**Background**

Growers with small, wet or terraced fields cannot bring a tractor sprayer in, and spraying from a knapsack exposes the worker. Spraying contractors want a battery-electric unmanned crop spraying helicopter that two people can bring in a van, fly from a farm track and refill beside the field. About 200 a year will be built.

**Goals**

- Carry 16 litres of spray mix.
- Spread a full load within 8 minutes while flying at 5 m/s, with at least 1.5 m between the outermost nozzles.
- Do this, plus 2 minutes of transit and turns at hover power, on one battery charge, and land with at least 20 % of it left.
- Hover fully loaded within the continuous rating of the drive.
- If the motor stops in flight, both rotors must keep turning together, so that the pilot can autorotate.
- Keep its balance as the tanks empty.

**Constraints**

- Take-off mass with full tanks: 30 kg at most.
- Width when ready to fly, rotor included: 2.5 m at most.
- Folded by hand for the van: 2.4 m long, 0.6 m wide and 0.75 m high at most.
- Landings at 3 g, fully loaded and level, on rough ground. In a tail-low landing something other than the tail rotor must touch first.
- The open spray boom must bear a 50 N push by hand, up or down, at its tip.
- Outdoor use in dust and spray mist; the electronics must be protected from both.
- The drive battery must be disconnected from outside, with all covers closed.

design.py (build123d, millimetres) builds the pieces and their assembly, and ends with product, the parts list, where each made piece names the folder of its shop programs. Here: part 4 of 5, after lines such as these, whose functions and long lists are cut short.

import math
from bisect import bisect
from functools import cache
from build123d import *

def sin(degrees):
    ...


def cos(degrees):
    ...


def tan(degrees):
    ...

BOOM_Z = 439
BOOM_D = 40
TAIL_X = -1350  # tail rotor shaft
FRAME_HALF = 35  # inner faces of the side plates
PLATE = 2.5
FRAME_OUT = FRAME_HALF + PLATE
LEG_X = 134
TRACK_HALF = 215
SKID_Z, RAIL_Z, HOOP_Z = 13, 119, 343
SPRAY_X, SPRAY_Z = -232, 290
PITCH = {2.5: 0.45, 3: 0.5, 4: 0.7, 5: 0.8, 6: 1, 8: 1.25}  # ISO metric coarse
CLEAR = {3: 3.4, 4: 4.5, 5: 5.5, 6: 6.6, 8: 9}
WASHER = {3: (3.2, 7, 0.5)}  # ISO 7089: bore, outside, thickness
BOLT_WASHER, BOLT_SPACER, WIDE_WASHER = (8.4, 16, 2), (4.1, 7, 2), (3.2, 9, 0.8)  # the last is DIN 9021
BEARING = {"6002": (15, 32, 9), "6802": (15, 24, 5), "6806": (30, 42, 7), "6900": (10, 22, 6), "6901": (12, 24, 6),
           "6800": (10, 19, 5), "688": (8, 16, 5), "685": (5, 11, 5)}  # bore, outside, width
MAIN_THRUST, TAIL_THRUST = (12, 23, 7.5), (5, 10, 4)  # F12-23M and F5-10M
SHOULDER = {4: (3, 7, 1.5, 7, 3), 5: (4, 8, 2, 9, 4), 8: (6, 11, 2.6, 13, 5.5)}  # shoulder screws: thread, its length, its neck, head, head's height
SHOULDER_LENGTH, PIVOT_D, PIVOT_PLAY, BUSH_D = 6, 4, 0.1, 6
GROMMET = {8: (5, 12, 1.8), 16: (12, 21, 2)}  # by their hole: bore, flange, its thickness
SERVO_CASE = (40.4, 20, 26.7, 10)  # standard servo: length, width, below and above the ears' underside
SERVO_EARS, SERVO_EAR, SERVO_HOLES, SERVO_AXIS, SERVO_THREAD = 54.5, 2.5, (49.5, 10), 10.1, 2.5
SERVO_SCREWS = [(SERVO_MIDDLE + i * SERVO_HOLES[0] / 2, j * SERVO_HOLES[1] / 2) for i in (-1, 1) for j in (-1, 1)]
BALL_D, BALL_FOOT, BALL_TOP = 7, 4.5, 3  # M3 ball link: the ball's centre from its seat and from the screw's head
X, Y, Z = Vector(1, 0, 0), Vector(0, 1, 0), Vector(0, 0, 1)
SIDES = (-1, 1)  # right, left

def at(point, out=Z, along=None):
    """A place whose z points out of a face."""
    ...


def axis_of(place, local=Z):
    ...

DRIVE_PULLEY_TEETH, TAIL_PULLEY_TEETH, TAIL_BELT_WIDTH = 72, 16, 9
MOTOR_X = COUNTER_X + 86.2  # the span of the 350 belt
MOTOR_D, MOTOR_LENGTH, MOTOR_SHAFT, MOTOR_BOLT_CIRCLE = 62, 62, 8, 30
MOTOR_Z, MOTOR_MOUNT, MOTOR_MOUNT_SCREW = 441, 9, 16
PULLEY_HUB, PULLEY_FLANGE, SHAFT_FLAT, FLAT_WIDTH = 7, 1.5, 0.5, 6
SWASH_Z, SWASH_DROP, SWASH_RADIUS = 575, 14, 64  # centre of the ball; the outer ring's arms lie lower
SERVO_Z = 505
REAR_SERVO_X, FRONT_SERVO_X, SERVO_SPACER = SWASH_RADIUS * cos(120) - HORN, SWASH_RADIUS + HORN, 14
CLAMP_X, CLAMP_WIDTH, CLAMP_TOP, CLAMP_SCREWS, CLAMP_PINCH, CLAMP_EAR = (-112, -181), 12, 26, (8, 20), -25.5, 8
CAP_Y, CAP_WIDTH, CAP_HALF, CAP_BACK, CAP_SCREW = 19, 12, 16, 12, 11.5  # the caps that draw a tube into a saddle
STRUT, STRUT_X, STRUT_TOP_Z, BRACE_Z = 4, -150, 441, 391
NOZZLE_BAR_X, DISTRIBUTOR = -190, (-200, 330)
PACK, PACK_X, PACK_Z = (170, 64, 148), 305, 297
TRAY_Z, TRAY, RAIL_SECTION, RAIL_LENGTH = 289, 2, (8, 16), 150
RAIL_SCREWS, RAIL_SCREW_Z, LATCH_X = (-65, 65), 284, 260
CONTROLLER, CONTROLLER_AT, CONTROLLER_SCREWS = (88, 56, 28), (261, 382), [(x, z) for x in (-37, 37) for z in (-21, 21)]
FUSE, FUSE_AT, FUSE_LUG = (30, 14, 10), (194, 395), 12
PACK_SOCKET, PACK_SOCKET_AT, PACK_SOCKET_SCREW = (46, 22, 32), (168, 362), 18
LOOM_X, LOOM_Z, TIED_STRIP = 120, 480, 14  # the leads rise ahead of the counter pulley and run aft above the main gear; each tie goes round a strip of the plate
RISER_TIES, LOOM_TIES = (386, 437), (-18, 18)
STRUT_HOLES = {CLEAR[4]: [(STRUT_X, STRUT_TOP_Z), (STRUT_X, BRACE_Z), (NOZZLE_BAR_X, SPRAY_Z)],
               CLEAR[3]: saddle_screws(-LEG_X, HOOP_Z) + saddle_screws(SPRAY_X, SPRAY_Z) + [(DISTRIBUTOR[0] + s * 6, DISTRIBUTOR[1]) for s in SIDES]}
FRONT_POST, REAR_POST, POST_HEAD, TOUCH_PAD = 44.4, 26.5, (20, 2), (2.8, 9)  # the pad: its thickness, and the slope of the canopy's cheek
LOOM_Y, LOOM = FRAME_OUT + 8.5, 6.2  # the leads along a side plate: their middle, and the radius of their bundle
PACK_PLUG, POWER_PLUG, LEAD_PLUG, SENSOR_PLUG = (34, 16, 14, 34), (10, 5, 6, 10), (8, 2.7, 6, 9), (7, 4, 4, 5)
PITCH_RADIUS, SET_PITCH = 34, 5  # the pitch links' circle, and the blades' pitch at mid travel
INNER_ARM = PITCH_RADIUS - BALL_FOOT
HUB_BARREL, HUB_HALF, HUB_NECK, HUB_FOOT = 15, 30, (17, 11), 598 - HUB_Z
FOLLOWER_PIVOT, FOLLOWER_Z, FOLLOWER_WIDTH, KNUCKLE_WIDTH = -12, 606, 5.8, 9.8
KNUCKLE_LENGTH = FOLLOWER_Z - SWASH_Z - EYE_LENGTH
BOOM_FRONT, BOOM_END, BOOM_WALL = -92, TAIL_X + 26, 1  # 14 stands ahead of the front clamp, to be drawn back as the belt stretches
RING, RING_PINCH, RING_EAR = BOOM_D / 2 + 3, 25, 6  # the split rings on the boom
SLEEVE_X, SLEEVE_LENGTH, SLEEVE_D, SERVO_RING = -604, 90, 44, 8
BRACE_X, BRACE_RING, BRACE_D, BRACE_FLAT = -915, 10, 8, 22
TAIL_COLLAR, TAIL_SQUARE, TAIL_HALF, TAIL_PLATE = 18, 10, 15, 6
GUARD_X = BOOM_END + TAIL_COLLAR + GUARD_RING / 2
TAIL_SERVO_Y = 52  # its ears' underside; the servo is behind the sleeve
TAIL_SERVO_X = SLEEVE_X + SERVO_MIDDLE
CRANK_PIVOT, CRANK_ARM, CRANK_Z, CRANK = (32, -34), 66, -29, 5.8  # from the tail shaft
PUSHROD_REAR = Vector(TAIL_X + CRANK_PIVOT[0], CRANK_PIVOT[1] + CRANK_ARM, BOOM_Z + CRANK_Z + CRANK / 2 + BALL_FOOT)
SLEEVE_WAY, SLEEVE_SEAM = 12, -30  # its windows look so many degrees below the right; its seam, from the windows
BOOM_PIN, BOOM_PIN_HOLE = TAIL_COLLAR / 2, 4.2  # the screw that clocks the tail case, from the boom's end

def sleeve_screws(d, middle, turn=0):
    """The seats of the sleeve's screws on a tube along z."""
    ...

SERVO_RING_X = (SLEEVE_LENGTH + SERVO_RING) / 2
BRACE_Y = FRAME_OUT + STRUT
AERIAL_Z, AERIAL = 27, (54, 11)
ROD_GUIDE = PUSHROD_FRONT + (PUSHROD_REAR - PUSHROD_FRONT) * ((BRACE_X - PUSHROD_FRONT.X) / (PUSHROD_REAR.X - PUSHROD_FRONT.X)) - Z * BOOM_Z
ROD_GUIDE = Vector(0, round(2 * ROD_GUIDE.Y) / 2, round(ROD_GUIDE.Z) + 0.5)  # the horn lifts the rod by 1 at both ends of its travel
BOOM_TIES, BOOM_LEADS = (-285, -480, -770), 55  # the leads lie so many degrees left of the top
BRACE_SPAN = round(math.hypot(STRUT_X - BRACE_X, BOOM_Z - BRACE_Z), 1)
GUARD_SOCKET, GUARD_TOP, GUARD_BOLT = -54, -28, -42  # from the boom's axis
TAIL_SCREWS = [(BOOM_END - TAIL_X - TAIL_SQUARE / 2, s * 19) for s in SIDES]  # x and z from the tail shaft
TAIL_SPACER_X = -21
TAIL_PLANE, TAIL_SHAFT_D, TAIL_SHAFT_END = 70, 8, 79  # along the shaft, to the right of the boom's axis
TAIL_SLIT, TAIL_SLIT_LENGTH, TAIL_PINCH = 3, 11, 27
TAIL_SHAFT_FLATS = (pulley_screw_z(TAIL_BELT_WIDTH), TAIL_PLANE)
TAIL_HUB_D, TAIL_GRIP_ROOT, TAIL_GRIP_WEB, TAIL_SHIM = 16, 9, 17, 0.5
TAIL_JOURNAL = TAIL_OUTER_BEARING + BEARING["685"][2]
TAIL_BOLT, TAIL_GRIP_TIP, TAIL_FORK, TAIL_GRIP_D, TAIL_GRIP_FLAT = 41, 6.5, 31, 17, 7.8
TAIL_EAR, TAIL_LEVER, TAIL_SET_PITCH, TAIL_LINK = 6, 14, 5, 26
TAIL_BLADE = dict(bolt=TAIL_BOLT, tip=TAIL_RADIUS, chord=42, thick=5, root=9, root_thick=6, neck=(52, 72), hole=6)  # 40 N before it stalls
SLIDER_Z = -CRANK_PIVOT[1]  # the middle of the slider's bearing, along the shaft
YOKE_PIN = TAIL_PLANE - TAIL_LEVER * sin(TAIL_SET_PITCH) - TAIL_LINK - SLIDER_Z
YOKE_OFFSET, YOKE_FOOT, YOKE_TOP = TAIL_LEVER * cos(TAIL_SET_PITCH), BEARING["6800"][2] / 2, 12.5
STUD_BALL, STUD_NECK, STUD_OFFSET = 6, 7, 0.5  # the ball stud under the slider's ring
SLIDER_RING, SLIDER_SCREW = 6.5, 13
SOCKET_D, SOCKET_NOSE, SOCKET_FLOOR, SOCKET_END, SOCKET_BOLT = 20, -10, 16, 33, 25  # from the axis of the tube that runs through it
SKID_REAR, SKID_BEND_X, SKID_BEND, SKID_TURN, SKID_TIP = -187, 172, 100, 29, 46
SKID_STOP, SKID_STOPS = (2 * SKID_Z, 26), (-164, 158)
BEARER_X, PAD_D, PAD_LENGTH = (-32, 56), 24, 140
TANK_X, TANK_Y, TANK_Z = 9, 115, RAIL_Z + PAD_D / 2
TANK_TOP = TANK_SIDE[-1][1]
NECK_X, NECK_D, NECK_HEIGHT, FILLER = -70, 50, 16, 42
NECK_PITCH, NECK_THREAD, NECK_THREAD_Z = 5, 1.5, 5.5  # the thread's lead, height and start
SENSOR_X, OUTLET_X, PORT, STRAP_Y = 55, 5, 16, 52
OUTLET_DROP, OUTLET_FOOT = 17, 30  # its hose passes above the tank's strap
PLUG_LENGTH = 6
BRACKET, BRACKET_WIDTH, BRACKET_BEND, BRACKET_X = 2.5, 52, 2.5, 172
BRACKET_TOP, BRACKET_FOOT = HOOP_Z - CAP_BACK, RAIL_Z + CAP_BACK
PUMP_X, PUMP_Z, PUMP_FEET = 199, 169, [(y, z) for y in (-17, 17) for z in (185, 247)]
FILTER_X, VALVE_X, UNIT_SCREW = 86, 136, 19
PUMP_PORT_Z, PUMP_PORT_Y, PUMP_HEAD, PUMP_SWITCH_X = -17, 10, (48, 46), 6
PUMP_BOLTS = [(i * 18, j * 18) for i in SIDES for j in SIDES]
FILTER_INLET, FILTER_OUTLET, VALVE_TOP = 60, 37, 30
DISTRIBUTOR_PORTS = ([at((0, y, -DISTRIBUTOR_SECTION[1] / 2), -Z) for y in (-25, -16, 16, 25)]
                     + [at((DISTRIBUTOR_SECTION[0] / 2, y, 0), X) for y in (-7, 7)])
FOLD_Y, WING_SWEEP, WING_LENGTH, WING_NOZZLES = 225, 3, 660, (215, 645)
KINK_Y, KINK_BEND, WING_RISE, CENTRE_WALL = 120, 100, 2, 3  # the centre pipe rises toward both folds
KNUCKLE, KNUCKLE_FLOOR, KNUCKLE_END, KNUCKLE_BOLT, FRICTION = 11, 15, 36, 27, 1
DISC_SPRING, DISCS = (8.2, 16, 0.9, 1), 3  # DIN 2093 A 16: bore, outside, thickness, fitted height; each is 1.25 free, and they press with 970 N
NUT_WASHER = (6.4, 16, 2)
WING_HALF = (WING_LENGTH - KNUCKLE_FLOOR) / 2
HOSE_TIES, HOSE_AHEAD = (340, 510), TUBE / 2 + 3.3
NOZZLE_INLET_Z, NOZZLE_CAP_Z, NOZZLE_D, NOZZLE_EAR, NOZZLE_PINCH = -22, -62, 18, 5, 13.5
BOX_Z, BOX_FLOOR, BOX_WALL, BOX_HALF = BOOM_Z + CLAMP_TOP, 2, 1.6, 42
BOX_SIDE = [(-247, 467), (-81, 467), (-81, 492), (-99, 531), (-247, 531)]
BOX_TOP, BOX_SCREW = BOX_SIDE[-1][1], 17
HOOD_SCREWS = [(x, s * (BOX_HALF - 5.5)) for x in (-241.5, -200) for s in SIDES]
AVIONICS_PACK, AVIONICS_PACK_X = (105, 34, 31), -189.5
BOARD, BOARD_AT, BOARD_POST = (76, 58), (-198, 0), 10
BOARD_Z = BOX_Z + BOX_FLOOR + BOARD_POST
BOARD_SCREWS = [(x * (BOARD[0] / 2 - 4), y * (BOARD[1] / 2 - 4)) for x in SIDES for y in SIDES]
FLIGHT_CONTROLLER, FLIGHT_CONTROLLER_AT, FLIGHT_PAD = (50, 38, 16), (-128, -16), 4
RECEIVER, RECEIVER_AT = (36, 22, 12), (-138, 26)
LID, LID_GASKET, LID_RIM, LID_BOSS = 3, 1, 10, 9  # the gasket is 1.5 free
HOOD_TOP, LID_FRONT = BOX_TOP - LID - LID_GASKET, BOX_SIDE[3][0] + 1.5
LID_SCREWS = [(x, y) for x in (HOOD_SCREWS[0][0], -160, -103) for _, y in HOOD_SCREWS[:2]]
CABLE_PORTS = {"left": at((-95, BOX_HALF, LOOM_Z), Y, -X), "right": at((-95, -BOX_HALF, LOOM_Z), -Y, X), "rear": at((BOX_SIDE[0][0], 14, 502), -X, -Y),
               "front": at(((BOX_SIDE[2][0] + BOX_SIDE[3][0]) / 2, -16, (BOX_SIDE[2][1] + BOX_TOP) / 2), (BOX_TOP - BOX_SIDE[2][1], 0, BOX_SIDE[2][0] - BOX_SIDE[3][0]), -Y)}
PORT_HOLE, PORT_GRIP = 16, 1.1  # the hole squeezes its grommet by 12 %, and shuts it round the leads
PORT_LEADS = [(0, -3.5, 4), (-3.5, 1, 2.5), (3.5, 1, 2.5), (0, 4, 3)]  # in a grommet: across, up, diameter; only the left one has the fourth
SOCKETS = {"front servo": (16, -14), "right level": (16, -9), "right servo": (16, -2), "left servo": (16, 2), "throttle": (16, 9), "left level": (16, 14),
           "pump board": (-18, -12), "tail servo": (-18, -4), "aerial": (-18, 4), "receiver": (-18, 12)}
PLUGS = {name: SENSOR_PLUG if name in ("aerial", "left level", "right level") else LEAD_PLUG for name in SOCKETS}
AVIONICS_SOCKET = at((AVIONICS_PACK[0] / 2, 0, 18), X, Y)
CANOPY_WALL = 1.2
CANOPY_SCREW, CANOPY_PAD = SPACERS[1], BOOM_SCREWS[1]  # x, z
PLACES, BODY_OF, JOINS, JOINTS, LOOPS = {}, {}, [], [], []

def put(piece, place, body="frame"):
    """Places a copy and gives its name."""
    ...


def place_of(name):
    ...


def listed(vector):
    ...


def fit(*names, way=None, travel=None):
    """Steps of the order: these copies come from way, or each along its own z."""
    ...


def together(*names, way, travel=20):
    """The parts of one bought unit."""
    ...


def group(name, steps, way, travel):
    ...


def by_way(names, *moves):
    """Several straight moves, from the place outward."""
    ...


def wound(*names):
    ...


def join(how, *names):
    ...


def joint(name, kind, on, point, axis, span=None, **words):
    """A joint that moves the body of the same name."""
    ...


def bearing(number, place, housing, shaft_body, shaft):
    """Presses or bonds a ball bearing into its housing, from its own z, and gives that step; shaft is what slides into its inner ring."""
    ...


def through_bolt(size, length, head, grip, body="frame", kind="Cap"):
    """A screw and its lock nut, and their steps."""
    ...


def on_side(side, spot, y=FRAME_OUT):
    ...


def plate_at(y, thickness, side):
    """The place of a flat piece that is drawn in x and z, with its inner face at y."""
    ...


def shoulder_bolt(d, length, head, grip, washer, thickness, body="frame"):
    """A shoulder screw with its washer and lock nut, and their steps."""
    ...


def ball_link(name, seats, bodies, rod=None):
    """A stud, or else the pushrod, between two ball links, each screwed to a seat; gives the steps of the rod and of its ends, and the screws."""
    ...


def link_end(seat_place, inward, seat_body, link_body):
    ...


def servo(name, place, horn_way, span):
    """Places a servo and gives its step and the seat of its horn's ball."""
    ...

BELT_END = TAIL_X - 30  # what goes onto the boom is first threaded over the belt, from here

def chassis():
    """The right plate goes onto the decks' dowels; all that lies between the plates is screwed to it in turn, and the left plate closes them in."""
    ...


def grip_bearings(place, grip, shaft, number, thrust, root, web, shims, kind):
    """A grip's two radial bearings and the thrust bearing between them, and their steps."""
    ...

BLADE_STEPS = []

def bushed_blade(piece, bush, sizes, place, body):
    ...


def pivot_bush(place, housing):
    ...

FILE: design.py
def follower(k, turn):
    """A jointed arm from the hub that turns the swashplate's inner ring."""
    arm_body, link_body, base = f"follower arm {k}", f"follower link {k}", Pos(0, 0, FOLLOWER_Z) * turn
    pivot, elbow = base * at((FOLLOWER_PIVOT, HUB_NECK[1], 0), Y), base * at((PITCH_RADIUS, KNUCKLE_WIDTH / 2 + PIVOT_PLAY, 0), -Y)
    joint(arm_body, "hinge", "rotor", (pivot * Pos(0, 0, 3)).position, axis_of(pivot), [-14, 14])
    joint(link_body, "hinge", arm_body, (base * Pos(PITCH_RADIUS, 0, 0)).position, axis_of(pivot), [-15, 15])
    ball_seat = Pos(0, 0, SWASH_Z) * turn * at((INNER_ARM, 0, 0), X)
    LOOPS.append({"type": "ball", "between": [link_body, "cyclic"], "at": listed((ball_seat * Pos(0, 0, BALL_FOOT)).position), "axis": [0, 0, 1]})
    arm = put("Follower arm", base, arm_body)
    link = fit(put("Follower knuckle", base * at((PITCH_RADIUS, 0, 0), -Y, X), link_body))
    link += fit(put("Stud M3x16", base * at((PITCH_RADIUS, 0, -KNUCKLE_LENGTH - 8.5), -Z), link_body)) + link_end(ball_seat, Z, "cyclic", link_body)
    steps = fit(arm) + pivot_bush(pivot * Pos(0, 0, PIVOT_PLAY), arm) + group(link_body, link, axis_of(elbow), 15) + fit(put("Shoulder screw 4x10", elbow, arm_body), travel=20)
    return (group(arm_body, steps, axis_of(base, X), 40) + fit(put("Shoulder screw 4x6", pivot, "rotor"), travel=15)
            + fit(put("Cap screw M3x12", ball_seat * Pos(0, 0, BALL_FOOT + BALL_TOP), "cyclic")))


def tail_boom():
    """The boom goes over the belt and into its clamps; the fittings slide on from its rear end."""
    boom = put("Tail boom", at((BOOM_END, 0, BOOM_Z), X, Z))
    join("clamp", boom, "Boom clamp-1", "Boom clamp-2")
    steps = fit(boom, way=-X, travel=BOOM_FRONT - BELT_END)
    steps += fit(*[put("Cap screw M4x16", at((x, -CLAMP_EAR, BOOM_Z + CLAMP_PINCH), -Y)) for x in CLAMP_X])

    def slide(name, x):
        return fit(name, way=-X, travel=x - BELT_END)

    def ring(piece, x, up=1):
        name = put(piece, Pos(x, 0, BOOM_Z))
        join("clamp", name, boom)
        return slide(name, x) + fit(put("Cap screw M3x12", at((x, -RING_EAR, BOOM_Z + up * RING_PINCH), -Y)))

    sleeve = put("Boom sleeve", at((SLEEVE_X - SLEEVE_LENGTH / 2, 0, BOOM_Z), X, (0, -cos(SLEEVE_WAY), -sin(SLEEVE_WAY))))
    join("glue", sleeve, boom)
    steps += ring("Servo ring", SLEEVE_X + SERVO_RING_X) + slide(sleeve, SLEEVE_X + SLEEVE_LENGTH / 2) + ring("Servo ring", SLEEVE_X - SERVO_RING_X)
    steps += fit(*[put("Button screw M2.5x5", place_of(sleeve) * spot) for spot in sleeve_screws(SLEEVE_D, SLEEVE_LENGTH / 2)])
    steps += fit(put("Servo plate", at((SLEEVE_X, TAIL_SERVO_Y - PLATE, BOOM_Z), Y, X)))
    steps += fit(*[put("Button screw M4x10", on_side(1, (SLEEVE_X + s * SERVO_RING_X, BOOM_Z), TAIL_SERVO_Y)) for s in SIDES])
    servo_place = at((TAIL_SERVO_X, TAIL_SERVO_Y, BOOM_Z), Y, -X)
    servo_step, horn_seat = servo("tail servo", servo_place, -Z, [-24, 24])
    steps += servo_step + fit(*[put("Button screw M2.5x5", servo_place * Pos(u, v, SERVO_EAR)) for u, v in SERVO_SCREWS])
    steps += ring("Brace ring", BRACE_X, -1) + fit(put("Satellite aerial", Pos(BRACE_X, 0, BOOM_Z + AERIAL_Z)))
    bush = put("Guide bush", at(ROD_GUIDE + (BRACE_X - BRACE_RING / 2, 0, BOOM_Z), X))
    join("press", "Brace ring-1", bush)
    rod, ends, screws = ball_link("pushrod", (horn_seat, Pos(PUSHROD_REAR - Z * BALL_FOOT)), ("tail servo", "bell crank"))
    steps += fit(bush) + rod + ring("Guard ring", GUARD_X)
    steps += fit(put("Tail guard", Pos(GUARD_X, 0, BOOM_Z + GUARD_TOP)), way=-Z, travel=30) + through_bolt(3, 20, at((GUARD_X, 7, BOOM_Z + GUARD_BOLT), Y), 14)
    return steps + tail_unit(boom) + ends + fit(*screws)


def tail_unit(boom):
    """It is built on the boom, round the belt's end. In its own coordinates z runs along the tail shaft to the right, and x is up."""
    shaft_place = at((TAIL_X, 0, BOOM_Z), -Y, Z)
    joint("tail rotor", "hinge", "frame", shaft_place.position, -Y)
    block = put("Tail block", Pos(BOOM_END, 0, BOOM_Z))
    join("clamp", block, boom)
    steps = fit(block, way=-X, travel=BOOM_END + TAIL_COLLAR - BELT_END)
    steps += fit(put("Button screw M4x6", on_side(1, (BOOM_END + BOOM_PIN, BOOM_Z), RING + 1)))
    steps += fit(put("Cap screw M3x12", at((BOOM_END + TAIL_COLLAR - 4.5, -RING_EAR - 1, BOOM_Z + TAIL_PINCH), -Y)))

    def cheek(side):
        place = at((TAIL_X, side * TAIL_HALF, BOOM_Z), -Y * side, X)
        plate = put("Tail plate", place)
        return group(f"tail plate {side}", fit(plate) + bearing("688", place * Pos(0, 0, -BEARING["688"][2]), plate, "tail rotor", "Tail shaft-1"), Y * side, 70 if side < 0 else 10)

    def cheek_screws(side):
        return fit(*[put("Button screw M3x12", on_side(side, (TAIL_X + x, BOOM_Z + z), TAIL_HALF + TAIL_PLATE)) for x, z in (*TAIL_SCREWS, (TAIL_SPACER_X, 0))])

    def along(z):
        return shaft_place * Pos(0, 0, z)

    steps += cheek(1) + fit(put("Tail spacer", at((TAIL_X + TAIL_SPACER_X, TAIL_HALF, BOOM_Z), -Y))) + cheek_screws(1)
    steps += fit(put("Tail shaft", along(-TAIL_HALF - TAIL_PLATE), "tail rotor"))
    steps += fit(put("Shim 8", along(-TAIL_HALF), "tail rotor"), put("Tail pulley", shaft_place, "tail rotor"), travel=100)
    steps += fit(put("Set screw M4x5", shaft_place * at((TAIL_SHAFT_D / 2 - SHAFT_FLAT + 5, 0, TAIL_SHAFT_FLATS[0]), X), "tail rotor"))
    steps += fit(put("Spacer ring 8", along(TAIL_BELT_WIDTH / 2 + 1 + PULLEY_FLANGE), "tail rotor"), travel=80) + cheek(-1) + cheek_screws(-1)

    slider_place = along(SLIDER_Z) * Rot(0, 0, 90)
    joint("tail slider", "slide", "tail rotor", slider_place.position, -Y, [-5, 5])
    joint("slider ring", "hinge", "tail slider", slider_place.position, -Y)
    slider, yoke = put("Pitch slider", slider_place, "tail slider"), put("Pitch yoke", slider_place, "tail slider")
    ring_place = at(slider_place.position, -Y, X)
    ring = put("Slider ring", ring_place, "slider ring")
    join("press", slider, yoke)
    sliding = fit(ring) + bearing("6800", ring_place * at((0, 0, YOKE_FOOT), -Z), ring, "tail slider", slider)
    for s in SIDES:
        spot = ring_place * at((s * SLIDER_SCREW, 0, -YOKE_FOOT), -Z)
        sliding += fit(put("Wide washer", spot, "slider ring"), put("Button screw M3x6", spot * Pos(0, 0, WIDE_WASHER[2]), "slider ring"))
    sliding += fit(slider, way=Y, travel=30) + fit(yoke, travel=25) + fit(put("Ball stud", ring_place * at((0, CRANK_Z + STUD_NECK, STUD_OFFSET), -Y), "slider ring"))
    steps += group("tail slider", sliding, -Y, 60)

    hub_place = along(TAIL_PLANE) * Rot(0, 0, 90)
    hub = put("Tail hub", hub_place * at((0, 0, 0), X, Z), "tail rotor")
    rotor, links = fit(hub), []
    for k, turn in enumerate((Rot(0, 0, 0), Rot(0, 0, 180)), 1):
        name, link_body, base = f"tail grip {k}", f"tail link {k}", hub_place * turn
        joint(name, "hinge", "tail rotor", (base * Pos(TAIL_GRIP_ROOT, 0, 0)).position, axis_of(base, -X), [-21, 21])
        place = base * Rot(-TAIL_SET_PITCH, 0, 0) * at((0, 0, 0), X, -Z)
        grip = grip_bearings(place, put("Tail grip", place, name), hub, "685", TAIL_THRUST, TAIL_GRIP_ROOT, TAIL_GRIP_WEB, ("Shim 5", TAIL_SHIM), "Tail")
        rotor += group(name, grip, axis_of(place), 25)
        rotor += fit(put("Washer M3", place * Pos(0, 0, TAIL_JOURNAL), "tail rotor"), put("Cap screw M3x6", place * Pos(0, 0, TAIL_JOURNAL + WASHER[3][2]), "tail rotor"), travel=35)
        blade_place = base * Rot(180 - TAIL_SET_PITCH, 0, 0)
        blade_body, bolt = f"tail blade {k}", blade_place * Pos(TAIL_BOLT, 0, 0)
        joint(blade_body, "hinge", name, bolt.position, axis_of(bolt), [-88, 88], holds_by=[f"Tail blade bush-{2 * k}", f"Tail grip-{k}"])
        rotor += group(blade_body, bushed_blade("Tail blade", "Tail blade bush", TAIL_BLADE, blade_place, blade_body), axis_of(place), 20)
        rotor += shoulder_bolt(4, 16, bolt * at((0, 0, -TAIL_GRIP_FLAT), -Z), 2 * TAIL_GRIP_FLAT, "Bolt spacer", BOLT_SPACER[2], name)
        pins = [slider_place * turn * at((TAIL_GRIP_ROOT, YOKE_OFFSET, YOKE_PIN), -X), place * at((0, TAIL_LEVER, TAIL_GRIP_ROOT), -Z)]
        joint(link_body, "hinge", "tail slider", (pins[0] * Pos(0, 0, 3)).position, axis_of(pins[0]), [-8, 8])
        LOOPS.append({"between": [link_body, name], "at": listed((pins[1] * Pos(0, 0, 3)).position), "axis": listed(axis_of(pins[1]))})
        links += fit(put("Tail link", at((pins[0] * Pos(0, 0, PIVOT_PLAY)).position, axis_of(pins[0]), -Y), link_body), way=axis_of(base, Y))
        links += fit(put("Shoulder screw 4x6", pins[0], "tail slider"), put("Shoulder screw 4x6", pins[1], name), travel=15)
    steps += group("tail rotor", rotor, -Y, 25)
    steps += fit(put("Set screw M4x5", hub_place * at((0, 0, 0), X, Z) * at((0, TAIL_SHAFT_D / 2 - SHAFT_FLAT + 5, 0), Y), "tail rotor")) + links

    crank_place = Pos(TAIL_X + CRANK_PIVOT[0], CRANK_PIVOT[1], BOOM_Z + CRANK_Z)
    joint("bell crank", "hinge", "frame", crank_place.position, Z, [-9, 9])
    crank = put("Bell crank", crank_place, "bell crank")
    LOOPS.append({"type": "slot", "between": ["bell crank", "slider ring"], "at": listed(place_of("Ball stud-1").position - Z * STUD_NECK), "axis": [1, 0, 0], "along": [0, 0, 1]})
    steps += group("bell crank", fit(crank) + pivot_bush(crank_place * Pos(0, 0, -CRANK / 2), crank), -Z, 15)
    return steps + fit(put("Shoulder screw 4x6", crank_place * at((0, 0, CRANK / 2 + PIVOT_PLAY), -Z)), travel=15)


def rear_frame():
    """Struts, braces and what lies between the struts."""
    def strut(side):
        return fit(put("Rear strut", plate_at(FRAME_OUT, STRUT, side)), way=Y * side)

    def fixings(side):
        brace = at((STRUT_X, side * (BRACE_Y + 1), BRACE_Z), Y * side, Vector(BRACE_X - STRUT_X, 0, BOOM_Z - BRACE_Z))
        steps = fit(*[put("Button screw M3x10", on_side(side, spot, BRACE_Y)) for spot in STRUT_HOLES[CLEAR[3]]])
        steps += fit(put("Button screw M4x12", on_side(side, (STRUT_X, STRUT_TOP_Z), BRACE_Y)), put("Button screw M4x10", on_side(side, (NOZZLE_BAR_X, SPRAY_Z), BRACE_Y)))
        steps += by_way([put("Lock nut M4", at((STRUT_X, side * FRAME_HALF, STRUT_TOP_Z), -Y * side))], Y * side * -6.5, Z * 50)
        steps += by_way([put("Boom brace", brace)], Y * side * 3, X * 15, Z * -45, Y * side * 60)
        return steps + fit(put("Cap screw M4x16", brace * Pos(0, 0, 1)), put("Button screw M4x10", brace * Pos(BRACE_SPAN, 0, 1)))

    place = Pos(DISTRIBUTOR[0], 0, DISTRIBUTOR[1])
    block = fit(put("Distributor", place), *[put("Set screw M5x5", place * on_side(s, (0, 0))) for s in SIDES])
    block += fit(*[put("Hose tail", place * port) for port in DISTRIBUTOR_PORTS])
    nozzle_bar = put("Nozzle bar", at((NOZZLE_BAR_X, -FRAME_OUT, SPRAY_Z), Y))
    steps = strut(-1) + fit(put("Rear saddle", Pos(-LEG_X, 0, HOOP_Z)), put("Rear saddle", Pos(SPRAY_X, 0, SPRAY_Z)), way=Y)
    steps += group("distributor", block, Y, 80) + group("centre nozzle", fit(nozzle_bar) + nozzle(Pos(NOZZLE_BAR_X, 0, SPRAY_Z), nozzle_bar, 50), Y, 80)
    steps += fit(put("Frame spacer", at((STRUT_X, -FRAME_HALF, BRACE_Z), Y)), way=-X)
    return steps + fixings(-1) + strut(1) + fixings(1)


def nozzle(place, pipe, travel):
    body, tip = put("Nozzle body", place, BODY_OF[pipe]), put("Nozzle tip", place * Pos(0, 0, NOZZLE_CAP_Z), BODY_OF[pipe])
    join("clamp", body, pipe)
    return (fit(body, way=axis_of(place, Y) * (1 if place.position.Y >= 0 else -1), travel=travel) + fit(tip, way=axis_of(place, -Z))
            + fit(put("Cap screw M3x10", place * at((NOZZLE_EAR, 0, NOZZLE_PINCH), X), BODY_OF[pipe])))


def clamp_caps(x, z, pipe, saddle_name):
    """The two caps under a saddle, and their screws."""
    caps = [put("Clamp cap", Pos(x, s * CAP_Y, z)) for s in SIDES]
    join("clamp", pipe, saddle_name, *caps)
    return caps, [put("Cap screw M4x20", at((x + i * CAP_SCREW, j * CAP_Y, z - CAP_BACK), -Z)) for i in SIDES for j in SIDES]


def fold_place(side):
    """At a fold's bolt, with y along the centre pipe's raised end."""
    return Pos(SPRAY_X, side * KINK_Y, SPRAY_Z) * Rot(side * WING_RISE, 0, 0) * Pos(0, side * (FOLD_Y - KINK_Y), 0)


def on_wing(side, reach, ahead=0, z=0):
    return fold_place(side) * Rot(0, 0, side * WING_SWEEP) * Pos(ahead, side * reach, z)


def spray_pipes():
    centre = put("Centre pipe", at((SPRAY_X, 0, SPRAY_Z), Z, Y))
    caps, screws = clamp_caps(SPRAY_X, SPRAY_Z, centre, "Rear saddle-2")
    steps = fit(centre, *caps, way=-Z) + fit(*screws)
    for side, name in zip(SIDES, ("right wing", "left wing")):
        base, up, outward = fold_place(side), axis_of(fold_place(side)), axis_of(on_wing(side, 0), Y * side)
        fixed, moving = put("Fold knuckle", base * at((0, 0, 0), Z * side, Y * side)), put("Fold knuckle", at(base.position, up * -side, -outward), name)
        washer = put("Friction washer", base * Pos(0, 0, -FRICTION / 2))
        joint(name, "hinge", "frame", base.position, up * side, [0, 90 - WING_SWEEP], holds_by=[washer, moving])
        STOPS.extend({"joint": name, "at": end, "between": [moving, fixed]} for end in (0, 90 - WING_SWEEP))
        radius = SOCKET_D / 2 - 0.25
        steps += fit(fixed, way=axis_of(base, Y * side), travel=25) + through_bolt(3, 25, base * Pos(0, -side * KNUCKLE_BOLT, radius), 2 * radius, kind="Button")
        pipe = put("Wing pipe", at(on_wing(side, KNUCKLE_FLOOR + WING_HALF).position, up, outward), name)
        wing = fit(moving) + fit(pipe, way=outward, travel=25) + through_bolt(3, 25, on_wing(side, KNUCKLE_BOLT, 0, radius), 2 * radius, name, "Button")
        for reach in WING_NOZZLES:
            wing += nozzle(on_wing(side, reach), pipe, WING_LENGTH - reach + 15)
        wing += plug(at(on_wing(side, WING_LENGTH).position, outward), pipe)
        steps += fit(washer, way=up * side) + group(name, wing, up * side, 25)
        # The nut is locked against the screw's shoulder, so that folding can't undo it; the disc springs alone press the laps together
        height, seat_z = DISC_SPRING[3], SOCKET_D / 2 + BOLT_WASHER[2]
        discs = [put("Disc spring", base * at((0, 0, seat_z + (k + k % 2) * height), Z * (-1) ** k)) for k in range(DISCS)]
        steps += [step for part in (put("Bolt washer", base * Pos(0, 0, SOCKET_D / 2)), *discs) for step in fit(part, way=up)]
        steps += shoulder_bolt(8, 25, base * Pos(0, 0, seat_z + DISCS * height), 25, "Thick washer", NUT_WASHER[2])
        for reach in HOSE_TIES:
            steps += tie("Hose tie", on_wing(side, reach) * at((0, 0, 0), Y, X), pipe)
    return steps


def tie(piece, place, support):
    name = put(piece, place, BODY_OF[support])
    join("tie", name, support)
    return wound(name)


def lead_ties():
    steps = []
    for side, plate in zip(SIDES, ("Side plate-1", "Side plate-2")):
        for x, z, way in [(LOOM_X, z, Z) for z in RISER_TIES] + [(x, LOOM_Z, X) for x in LOOM_TIES]:
            steps += tie("Plate tie", at((x, side * (FRAME_HALF + PLATE / 2), z), way, Y * side), plate)
    for x in BOOM_TIES:
        steps += tie("Boom tie", at((x, 0, BOOM_Z), X, (0, sin(BOOM_LEADS), cos(BOOM_LEADS))), "Tail boom-1")
    return steps


STOPS = []


def plug(place, pipe):
    name = put("Tube plug", place, BODY_OF[pipe])
    join("press", pipe, name)
    return fit(name)


def tube_tee(point, way, run):
    """A tee on the tube through point, open toward way: its name, the steps of the branch tube's cross bolt, and the step of its pin."""
    place = at(point, way, run)
    cross = place * at((0, SOCKET_D / 2, SOCKET_BOLT), Y)
    if axis_of(cross).dot(Vector(point)) < 0:
        cross = place * at((0, -SOCKET_D / 2, SOCKET_BOLT), -Y)
    return put("Tube tee", place), through_bolt(3, 25, cross, SOCKET_D, kind="Button"), fit(put("Button screw M4x25", place * at((0, 0, SOCKET_NOSE), -Z)))

def landing_frame():
    """The cradle takes pump and tanks; then the hoops come down through its tees, and the skids go onto their feet."""
    steps, pins = [], []
    for x in BEARER_X:
        bearer = put("Tank bearer", at((x, 0, RAIL_Z), Z, Y))
        pads = [put("Bearer pad", at((x, s * (TANK_Y - PAD_LENGTH / 2 - 6), RAIL_Z), Y * s)) for s in SIDES]
        join("press", bearer, *pads)
        steps += fit(bearer) + fit(*pads, travel=165)
        for s in SIDES:
            tee, bolt, pin = tube_tee((x, s * TRACK_HALF, RAIL_Z), -Y * s, X)
            steps, pins = steps + fit(tee, way=Y * s) + bolt, pins + pin
    steps += fit(*[put("Side rail", Pos(0, s * TRACK_HALF, RAIL_Z)) for s in SIDES], way=X, travel=200) + pins
    pins = []
    for s in SIDES:
        for end in SIDES:
            tee, bolt, pin = tube_tee((end * LEG_X, s * TRACK_HALF, RAIL_Z), -X * end, Z)
            steps, pins = steps + fit(tee, way=X * end) + bolt, pins + pin
    steps += pump_unit() + tanks()
    hoops = [put("Hoop", Pos(end * LEG_X, 0, 0)) for end in SIDES]
    front_caps, front_screws = clamp_caps(LEG_X, HOOP_Z, hoops[1], "Front saddle-1")
    steps += fit(*front_caps) + fit(*[put("Button screw M3x6", at((LEG_X, s * CAP_Y, BRACKET_TOP - BRACKET), -Z)) for s in SIDES])
    steps += fit(*hoops, travel=320) + pins
    for s in SIDES:
        tees, bolts, pins = zip(*[tube_tee((end * LEG_X, s * TRACK_HALF, SKID_Z), Z, X) for end in (1, -1)])
        place = Pos(0, s * TRACK_HALF, SKID_Z)
        skid = put("Skid", place)
        stops = [put("Skid stop", place * at((x, 0, 0), -X)) for x in SKID_STOPS[::-1]]
        join("press", skid, *stops)
        tip = Vector(SKID_BEND_X + SKID_BEND * sin(SKID_TURN) + SKID_TIP * cos(SKID_TURN), 0, SKID_BEND * (1 - cos(SKID_TURN)) + SKID_TIP * sin(SKID_TURN))
        one = fit(skid) + fit(stops[0], travel=370) + fit(tees[0], way=-X, travel=340) + fit(tees[1], way=-X, travel=70) + pins[0] + pins[1] + fit(stops[1], travel=50)
        one += plug(place * at((SKID_REAR, 0, 0), -X), skid) + plug(place * at(tip, (cos(SKID_TURN), 0, sin(SKID_TURN))), skid)
        steps += group(f"skid {s}", one, -Z, 25) + bolts[0] + bolts[1]
    return steps, front_screws


def pump_unit():
    foot = BRACKET_FOOT + BRACKET
    caps = [put("Tapped cap", at((BEARER_X[1], 0, RAIL_Z), -Z, X)), put("Clamp cap", Pos(BEARER_X[1], 0, RAIL_Z))]
    join("clamp", "Tank bearer-2", *caps)
    cap_steps = fit(caps[0], way=Z) + fit(caps[1], way=-Z)
    cap_steps += fit(*[put("Cap screw M4x20", at((BEARER_X[1] + s * CAP_SCREW, 0, RAIL_Z - CAP_BACK), -Z)) for s in SIDES])
    steps = fit(put("Pump bracket", Pos(0, 0, 0)))
    for piece, x in (("Filter", FILTER_X), ("Valve", VALVE_X)):
        steps += fit(put(piece, Pos(x, 0, foot)), way=Y, travel=60) + fit(*[put("Button screw M3x8", at((x, s * UNIT_SCREW, BRACKET_FOOT), -Z)) for s in SIDES])
    steps += fit(put("Filter cap", at((FILTER_X, 0, foot), -Z)))
    place, under = Pos(PUMP_X, 0, PUMP_Z), Pos(PUMP_X, 0, PUMP_Z - PUMP_HEAD[1])
    steps += together(put("Pump motor", place), put("Pump head", place), put("Pressure switch", under * Pos(PUMP_SWITCH_X, 0, 0)), way=X)
    steps += fit(*[put("Cap screw M4x50", under * at(spot, -Z)) for spot in PUMP_BOLTS])
    steps += fit(*[put("Button screw M4x8", at((BRACKET_X - BRACKET, y, z), -X)) for y, z in PUMP_FEET])
    steps = group("pump", steps, Z, 20)
    return cap_steps + steps + fit(put("Button screw M3x6", Pos(BEARER_X[1], 0, foot)))


def tanks():
    steps = []
    for s, lid in zip(SIDES, ("right cap", "left cap")):
        place = Pos(TANK_X, s * TANK_Y, TANK_Z)
        neck = place * Pos(NECK_X, 0, TANK_TOP)
        joint(lid, "screw", "frame", neck.position, Z, [0, 900], pitch=NECK_PITCH, comes_out=True)
        tank, outlet = put("Tank", place), put("Tank outlet", place * at((OUTLET_X, 0, 0), Z, -Y * s))
        cap, vent = put("Tank cap", neck, lid), put("Tank vent", neck * Pos(0, 0, NECK_HEIGHT + 3), lid)
        sensor = put("Level sensor", place * Pos(SENSOR_X, 0, TANK_TOP))
        seals = [put("Tank grommet", place * spot) for spot in (at((OUTLET_X, 0, 0), -Z), Pos(SENSOR_X, 0, TANK_TOP))]
        for seal, fitting in zip(seals, (outlet, sensor)):
            join("press", seal, tank, fitting)
        join("press", cap, vent)
        screwed_on = [{**fit(cap, travel=15)[0], "lead": NECK_PITCH, "at": listed(neck.position)}]
        drain = put("Drain plug", place * at((OUTLET_X, 0, -OUTLET_FOOT), -Z))
        steps += group(f"tank {s}", fit(tank, *seals) + fit(outlet, way=-Z) + fit(drain) + fit(sensor, travel=165) + screwed_on + fit(vent), Z, 60)
        straps = [put("Tank strap", at((TANK_X, s * TANK_Y + t * STRAP_Y, TANK_Z), -Y, X)) for t in SIDES]
        for name in straps:
            join("tie", name, tank, *[f"Bearer pad-{k + (s > 0)}" for k in (1, 3)])  # shut by hook and loop
        steps += wound(*straps)
    return steps


def equipment_box():
    top = BOX_Z + BOX_FLOOR
    steps = fit(put("Box floor", Pos(0, 0, BOX_Z)))
    spots = [(BOARD_AT[0] + x, y) for x, y in BOARD_SCREWS]
    steps += fit(*[put("Standoff", Pos(x, y, top)) for x, y in spots]) + fit(*[put("Button screw M3x6", at((x, y, BOX_Z), -Z)) for x, y in spots])
    steps = group("box floor", steps, Z, 20) + fit(*[put("Button screw M3x8", Pos(x, s * BOX_SCREW, top)) for x in CLAMP_X for s in SIDES])
    steps += fit(put("Pump board", Pos(*BOARD_AT, BOARD_Z))) + fit(*[put("Button screw M3x6", Pos(x, y, BOARD_Z + 1.6)) for x, y in spots])
    pad, controller = put("Damping pad", Pos(*FLIGHT_CONTROLLER_AT, top)), put("Flight controller", Pos(*FLIGHT_CONTROLLER_AT, top + FLIGHT_PAD))
    receiver = put("Radio receiver", Pos(*RECEIVER_AT, top))
    join("glue", pad, "Box floor-1", controller)
    join("glue", receiver, "Box floor-1")  # by double-sided tape
    hood = put("Box hood", Pos(0, 0, 0))
    inserts = [put("Insert", at((x, y, top), -Z)) for x, y in HOOD_SCREWS] + [put("Insert", Pos(x, y, HOOD_TOP)) for x, y in LID_SCREWS]
    join("press", hood, *inserts)  # set in hot
    join("glue", hood, "Box floor-1")
    steps += fit(pad, controller, receiver) + group("hood", fit(hood, *inserts), Z, 70)
    for x, y in HOOD_SCREWS:
        steps += by_way([put("Button screw M3x6", at((x, y, BOX_Z), -Z))], Z * -10, Y * 3 * y)
    # The leads come in by the bare ports, plugs first; then the grommets close round them, and the lid goes on
    face = place_of(controller) * Pos(0, 0, FLIGHT_CONTROLLER[2])
    plugs = [put("Power plug", face), *[put("Lead plug" if PLUGS[name] == LEAD_PLUG else "Sensor plug", face * Pos(spot)) for name, spot in SOCKETS.items()]]
    join("press", controller, *plugs)  # plugged in
    grommets = {name: put("Loom grommet" if name == "left" else "Cable grommet", port) for name, port in CABLE_PORTS.items()}
    vent = put("Box vent", CABLE_PORTS["rear"] * Pos(*PORT_LEADS[0][:2], GROMMET[PORT_HOLE][2]))
    join("press", hood, *grommets.values())
    join("press", grommets["rear"], vent)
    steps += fit(*plugs, travel=50) + fit(*grommets.values(), travel=10) + fit(vent)
    lid = put("Box lid", Pos(0, 0, BOX_TOP - LID))
    steps += fit(put("Lid gasket", Pos(0, 0, HOOD_TOP)), lid) + fit(*[put("Button screw M3x8", Pos(x, y, BOX_TOP)) for x, y in LID_SCREWS])
    pack, band = put("Avionics pack", Pos(AVIONICS_PACK_X, 0, BOX_TOP)), put("Box strap", at((CLAMP_X[1], 0, 0), X, Y))
    join("tie", band, pack, lid, hood)
    power = put("Power plug", place_of(pack) * AVIONICS_SOCKET)
    join("press", pack, power)
    return steps + fit(pack, power) + wound(band)


def battery():
    """With the canopy off and the thumb screw out, the tray slides out forward with its pack; it is listed as fixed."""
    tray, pad = put("Battery tray", Pos(PACK_X, 0, TRAY_Z)), put("Pack pad", Pos(PACK_X, 0, TRAY_Z + TRAY))
    pack, band = put("Flight pack", Pos(PACK_X, 0, PACK_Z)), put("Pack strap", at((PACK_X, 0, 0), -Y, X))
    join("glue", tray, pad)
    join("tie", band, pack, tray)
    return group("battery", fit(tray, pad, pack) + wound(band), X, 190) + fit(put("Thumb screw M4x10", on_side(-1, (LATCH_X, TRAY_Z + TRAY / 2))))


def arming():
    """The pack's plug goes in last and comes out first, by hand and from outside the canopy."""
    power = put("Pack plug", place_of("Pack socket-1") * Pos(0, 0, PACK_SOCKET[2]))
    join("press", "Pack socket-1", power)
    return fit(power)


def canopy():
    """Two shoulder screws squeeze its grommets against the front posts; its cheeks spring over the rear posts and stick to their pads."""
    halves = [put(f"Canopy {side}", Pos(0, 0, 0)) for side in ("right", "left")]
    tape = put("Seam tape", Pos(0, 0, 0))
    join("glue", *halves)
    join("glue", tape, *halves)
    steps, pads, screws = fit(halves[0]) + fit(halves[1], way=Y) + fit(tape, way=-X, travel=720), [], []
    for k, side in enumerate(SIDES, 1):
        post_end = FRAME_OUT + FRONT_POST
        steps += fit(put("Canopy grommet", on_side(side, CANOPY_SCREW, post_end + (SHOULDER_LENGTH - 2 + CANOPY_WALL) / 2)))
        screws += fit(put("Canopy washer", on_side(side, CANOPY_SCREW, post_end + SHOULDER_LENGTH - 2)), put("Shoulder screw 5x6", on_side(side, CANOPY_SCREW, post_end)))
        pads.append(put("Touch pad", at(on_side(side, CANOPY_PAD, FRAME_OUT + REAR_POST).position, Y * side, (2, 0, -1))))
        join("glue", pads[-1], f"Rear canopy post-{k}", halves[k - 1])  # it parts at its hooks and loops
    return fit(*pads) + group("canopy", steps, X, 560) + screws


def lay_out():
    """Every screw in metal takes thread locker or a lock nut; the distributor's plugs and tails take thread sealant."""
    airframe = chassis() + tail_boom() + rear_frame()
    order, front_screws = landing_frame()
    rear_caps, rear_screws = clamp_caps(-LEG_X, HOOP_Z, "Hoop-1", "Rear saddle-1")
    order += group("airframe", airframe, Z, 140) + fit(*rear_caps, way=-Z, travel=240) + fit(*rear_screws, travel=240) + by_way(front_screws, Z * -25, X * -LEG_X, Z * -230)
    return order + spray_pipes() + equipment_box() + lead_ties() + battery() + BLADE_STEPS + canopy() + arming()


# ---------------------------------------------------------------- Leads and hoses
BOARD_PLUGS = {"supply": (31, 15), "pump": (31, 1), "valve": (31, -13), "signal": (14, -23)}  # from the board's middle
CABLES = []


def run(d, finish, *corners, wing=None):
    """A lead or hose along these corners, bent at 3.3 diameters; beyond the fold it lies on wing."""
    corners = [Vector(corner) for corner in corners]
    ways = [(b - a).normalized() for a, b in zip(corners, corners[1:])]
    points = [(corners[0], ways[0])]
    for corner, before, after in zip(corners[1:], ways, ways[1:]):
        reach = max(3.3 * d * tan(before.get_angle(after) / 2), 2)
        points += [(corner - before * reach, before), (corner + after * reach, after)]
    points.append((corners[-1], ways[-1]))
    through = [[wing if wing and abs(point.Y) > FOLD_Y else "frame", listed(point), listed(way)] for point, way in points]
    CABLES.append({"d": d, "finish": finish, "through": through})


def port(name, hole, outside, inside):
    """Two corners in line with a hole in one of the box's grommets."""
    return [(CABLE_PORTS[name] * Pos(*PORT_LEADS[hole][:2], z)).position for z in (outside, -inside)]


def to_socket(name, height):
    """The last two corners of a lead that comes down into its plug on the flight controller, from so high above the sockets."""
    face = (place_of("Flight controller-1") * Pos(*SOCKETS[name], FLIGHT_CONTROLLER[2])).position
    return [face + Z * height, face + Z * PLUGS[name][3]]


def to_board(name, height):
    pad = Vector(*BOARD_AT, BOARD_Z + 1.6) + Vector(BOARD_PLUGS[name])
    return [pad + Z * height, pad]


HEAVY = 6.5  # 8 AWG in silicone


def power_leads():
    rear, lead_y = PACK_X - PACK[0] / 2, FRAME_OUT + 9
    x, z = PACK_SOCKET_AT
    plug_y, window = FRAME_OUT + PACK_SOCKET[2] + HEAVY, rear - 22
    for low, high, finish in ((z - 14, z + 10, "black rubber"), (z - 6, z + 18, "red rubber")):
        run(HEAVY, finish, (rear, 20, low), (window, 20, low), (window, plug_y, low), (x + PACK_PLUG[1] / 2 + 0.3, plug_y, low))
        run(HEAVY, finish, (x + PACK_SOCKET[1] / 2, lead_y, high), (CONTROLLER_AT[0] - CONTROLLER[0] / 2, lead_y, high))
    top, over_pack = CONTROLLER_AT[1] + CONTROLLER[1] / 2, PACK_Z + PACK[2] + 16
    for k in (-1, 0, 1):
        x, y = CONTROLLER_AT[0] - 24 - 8 * k, 7 * k
        run(HEAVY, "black rubber", (x, lead_y + 7, top), (x, lead_y + 7, over_pack), (x, y, over_pack), (199, y, MOTOR_Z + 7), (MOTOR_X + MOTOR_D / 2, y, MOTOR_Z + 7))
    start, end = [(place_of(f"Power plug-{k}") * Pos(0, 0, POWER_PLUG[3])).position for k in (2, 1)]
    outside, within = port("front", 0, 17, 8)
    run(4, "red rubber", start, start + X * 12, (outside.X - 12, outside.Y, start.Z), outside, within, end + Z * 17, end)


def side_leads():
    """Tied to the outside of the side plates: up ahead of the main belt, aft above the main gear and under the servo horns, and into the box from both sides."""
    def loom(side, hole, inside):
        u, v, _ = PORT_LEADS[hole]
        outside, within = port("left" if side > 0 else "right", hole, 15 + side * u, inside)
        x, y, z = LOOM_X + v, side * LOOM_Y + u, LOOM_Z + v
        return [(x, y, RISER_TIES[0] - 14), (x, y, z), (-28, y, z), (-50, outside.Y, z - 9), (outside.X + 18, outside.Y, z), outside, within]

    def up_to(corners, name):
        last = to_socket(name, 19)
        return [*corners[:-1], (corners[-1].X, last[0].Y, corners[-1].Z), (max(corners[-1].X, last[0].X + 19), last[0].Y, last[0].Z), *last]

    def joining(corners, z):
        """A lead that comes from ahead, and joins the loom at this height."""
        x, y, _ = corners[0]
        return [(x + 22, y, z), (x, y, z), *corners[1:]]

    rear, fused = CONTROLLER_AT[0] - CONTROLLER[0] / 2, place_of("Fuse holder-1") * Pos(0, 0, FUSE[2] / 2)
    ends = [(fused * Pos(s * FUSE[0] / 2, 0, 0)).position for s in SIDES]
    run(4, "red rubber", (rear, ends[0].Y, ends[0].Z), ends[0])
    run(4, "red rubber", ends[1], ends[1] - X * 15, *joining(loom(1, 0, 20), FUSE_AT[1]), (-135, 20, 496), *to_board("supply", 17))
    run(2.5, "black rubber", (rear, 52, 405), (175, 52, 405), *up_to(joining(loom(1, 1, 20), 405), "throttle"))
    pump_top = PUMP_Z + 92
    run(4, "red rubber", (PUMP_X, -12, pump_top), (PUMP_X, -12, 285), (168, -47, 322), (150, -47, 352), *loom(-1, 0, 50), (-135, 8, 491), *to_board("pump", 15))
    coil = Vector(VALVE_X - 20, PUMP_PORT_Y + 6, BRACKET_FOOT + BRACKET + 30)
    run(3, "black rubber", coil, coil + Z * 30, (108, 22, 310), (108, LOOM_Y, 350), *loom(1, 3, 29), (-125, 13, 502), (-152, 9, 502), *to_board("valve", 23.4))
    for side, name, hole in zip(SIDES, ("right level", "left level"), (1, 2)):
        head = Vector(TANK_X + SENSOR_X, side * (TANK_Y - 13), TANK_Z + TANK_TOP + 30)
        run(2.5, "black rubber", head, (head.X, side * 70, head.Z), (100, side * 56, 352), *up_to(loom(side, hole, 20), name))
    case_end, corners = Vector(FRONT_SERVO_X + SERVO_AXIS - SERVO_CASE[0], -43, SERVO_Z), loom(-1, 2, 20)
    run(2.5, "black rubber", case_end, case_end - X * 12, (32, *corners[2][1:]), *up_to(corners[2:], "front servo"))


def upper_leads():
    def on_boom(x, aside, lift=0):
        radius = BOOM_D / 2 + 1.5 + lift
        return x, radius * sin(BOOM_LEADS + aside), BOOM_Z + radius * cos(BOOM_LEADS + aside)

    for side, name, hole in zip(SIDES, ("right servo", "left servo"), (2, 1)):
        case_end = Vector(REAR_SERVO_X, side * 15, SERVO_Z + SERVO_AXIS)
        run(2.5, "black rubber", case_end, case_end + Z * 17, *port("front", hole, 16, 6), *to_socket(name, 19))
    case_end = Vector(TAIL_SERVO_X - SERVO_AXIS + SERVO_CASE[0], TAIL_SERVO_Y - 22, BOOM_Z)
    run(2.5, "black rubber", case_end, case_end + X * 8, case_end + (22, -6, 17), on_boom(-520, 3.5), on_boom(BOX_SIDE[0][0] - 14, 3.5),
        *port("rear", 1, 14, 20), *to_socket("tail servo", 21))
    rim = Vector(BRACE_X + AERIAL[0] / 2, 0, BOOM_Z + AERIAL_Z + 2.5)
    run(2.5, "black rubber", rim, rim + X * 12, on_boom(-840, -3.5), on_boom(-700, -3.5), on_boom(-665, -3.5, 4), on_boom(-540, -3.5, 4),
        on_boom(-510, -3.5), on_boom(BOX_SIDE[0][0] - 14, -3.5), *port("rear", 2, 14, 20), *to_socket("aerial", 25))
    aerial_end = Vector(*RECEIVER_AT, BOX_Z + BOX_FLOOR + RECEIVER[2]) - X * 8
    run(2.5, "black rubber", aerial_end, aerial_end + Z * 27, *to_socket("receiver", 19))
    run(2.5, "black rubber", *to_board("signal", 27.4)[::-1], *to_socket("pump board", 19))


def hoses():
    """Each end is pushed over its tail and held by an ear clip; they are drawn to the tail's tip."""
    def tail(number, reach):
        return (place_of(f"Hose tail-{number}") * Pos(0, 0, 12 + reach)).position

    foot, pump_z, pump_x = BRACKET_FOOT + BRACKET, PUMP_Z + PUMP_PORT_Z, PUMP_X - 38
    x, low = TANK_X + OUTLET_X, TANK_Z - OUTLET_DROP
    for s in SIDES:
        run(10, "clear", (x, s * (TANK_Y - 22), low), (x, s * 7, low), (x, s * 7, foot + FILTER_INLET), (FILTER_X - 28, s * 7, foot + FILTER_INLET))
    run(10, "clear", (FILTER_X + 27, -7, foot + FILTER_OUTLET), (FILTER_X + 39, -7, foot + FILTER_OUTLET), (pump_x - 12, -PUMP_PORT_Y, pump_z), (pump_x, -PUMP_PORT_Y, pump_z))
    run(10, "black rubber", (pump_x, PUMP_PORT_Y, pump_z), (VALVE_X + 20, PUMP_PORT_Y, pump_z))
    run(6, "black rubber", (VALVE_X, PUMP_PORT_Y, foot + VALVE_TOP + 11), (VALVE_X, PUMP_PORT_Y, DISTRIBUTOR[1] - 8), tail(6, 150), tail(6, 0))
    inlet = Vector(NOZZLE_BAR_X + 19, 0, SPRAY_Z + NOZZLE_INLET_Z)
    run(6, "black rubber", tail(5, 0), tail(5, 30), inlet + X * 23, inlet)
    for side, wing, numbers in zip(SIDES, ("right wing", "left wing"), ((1, 2), (4, 3))):
        def spot(*sizes):
            return on_wing(side, *sizes).position

        passing = [spot(150, 17, -9), spot(260, 17, -9), spot(320, HOSE_AHEAD), spot(530, HOSE_AHEAD)]
        for number, reach, drop, between in zip(numbers, WING_NOZZLES, (30, 37), ([], passing)):
            z = SPRAY_Z - drop
            run(6, "black rubber", tail(number, 0), tail(number, drop + 8), (SPRAY_X + 14, side * 110, z + 12), (SPRAY_X, side * 175, z), spot(50, 0, -drop), *between,
                spot(reach - 60, 42, NOZZLE_INLET_Z), spot(reach, 42, NOZZLE_INLET_Z), spot(reach, 19, NOZZLE_INLET_Z), wing=wing)


def cables():
    power_leads()
    side_leads()
    upper_leads()
    hoses()
    return CABLES


def copies(name, piece):
    return [piece.moved(place) for place in PLACES[name]]


def made(name, material, finish, **words):
    return {name: {"folder": name.lower().replace(" ", "_"), "material": material, "finish": finish, **words}}


def bought(name, sold_as, material, finish, grams, **words):
    return {name: {"bought": sold_as, "material": material, "finish": finish, "grams": grams, **words}}


def thread(size, start, end, male=False, pitch=None):
    return {"male": male, "d": size, "pitch": pitch or PITCH[size], "from": listed(start), "to": listed(end)}


def plug_thread(sizes, mouth=None):
    """A screw plug's own thread, or the one that it goes into from below, at this height."""
    start, end = (0, -PLUG_LENGTH) if mouth is None else (mouth, mouth + PLUG_LENGTH + 1.5)
    return thread(sizes[0], (0, 0, start), (0, 0, end), mouth is None, sizes[1])


def shoulder_screw(d, length, grams):
    size, threaded, neck = SHOULDER[d][:3]
    return bought(f"Shoulder screw {d}x{length}", f"shoulder screw {d} x {length}, M{size}, 12.9", "alloy steel 12.9", "blackened steel", grams,
                  threads=[thread(size, (0, 0, -neck), (0, 0, -threaded), True)])


def standard_parts():
    """Screws, studs, nuts, dowels and ball bearings are named by their standard and size; the highly loaded screws are 12.9, the others stainless."""
    norms = {"Cap screw": ("ISO4762", "12.9"), "Button screw": ("ISO7380", "A2"), "Set screw": ("ISO4026", ""),
             "Stud": ("ROD", ""), "Lock nut": ("ISO10511", ""), "Washer": ("ISO7089", "")}
    parts = {}
    for name in PLACES:
        kind, _, size = name.partition(" M")
        if kind in norms:
            norm, grade = norms[kind][0], "A2" if size in ("3x10", "3x12") else norms[kind][1]
            parts[name] = {"bought": f"{norm} M{size} {grade}".strip(), "finish": "blackened steel" if grade == "12.9" else "stainless steel"}
        if name.startswith("Dowel"):
            parts[name] = {"bought": f"ISO2338 {name.split()[1]}", "finish": "stainless steel"}
        if name.startswith("Bearing 6"):
            number = name.split()[1]
            parts[name] = {"bought": f"BEARING {number}"}
            if number == "6806":
                parts |= bought(name, "thin section ball bearing 6806, 30 x 42 x 7, sealed", "bearing steel", "chrome", 12)
    return parts


ALLOY, ALUMINIUM, SHAFTING, ACETAL = "aluminium 7075-T6", "aluminium 6061-T6", "hardened shaft steel", "acetal (POM)"
CASE_STEEL = "case-hardening steel 16MnCr5"
SILVER, BLACK, BLUE = "aluminium", "#1c1c1e anodised aluminium", "#2a5db8 anodised aluminium"
MOTOR = "brushless outrunner motor 5035, 350 KV, 44.4 V, 5 kW continuous, 8.5 kW for 5 s, shaft 8"
SERVO = "waterproof brushless digital servo, standard size, metal gears, 7.4 V, 4.8 N m, 1.6 N m continuous, with eyelets and aluminium horn"
FILTER = "line strainer 80 mesh, two inlets, tails for 8 hose, with a screw cap"
OUTLET = "tank outlet for a grommet, tail for 8 hose, with a drain plug"
PUMP = "diaphragm pump 12 V 30 W, 2.5 l/min at 3 bar, with pressure switch"
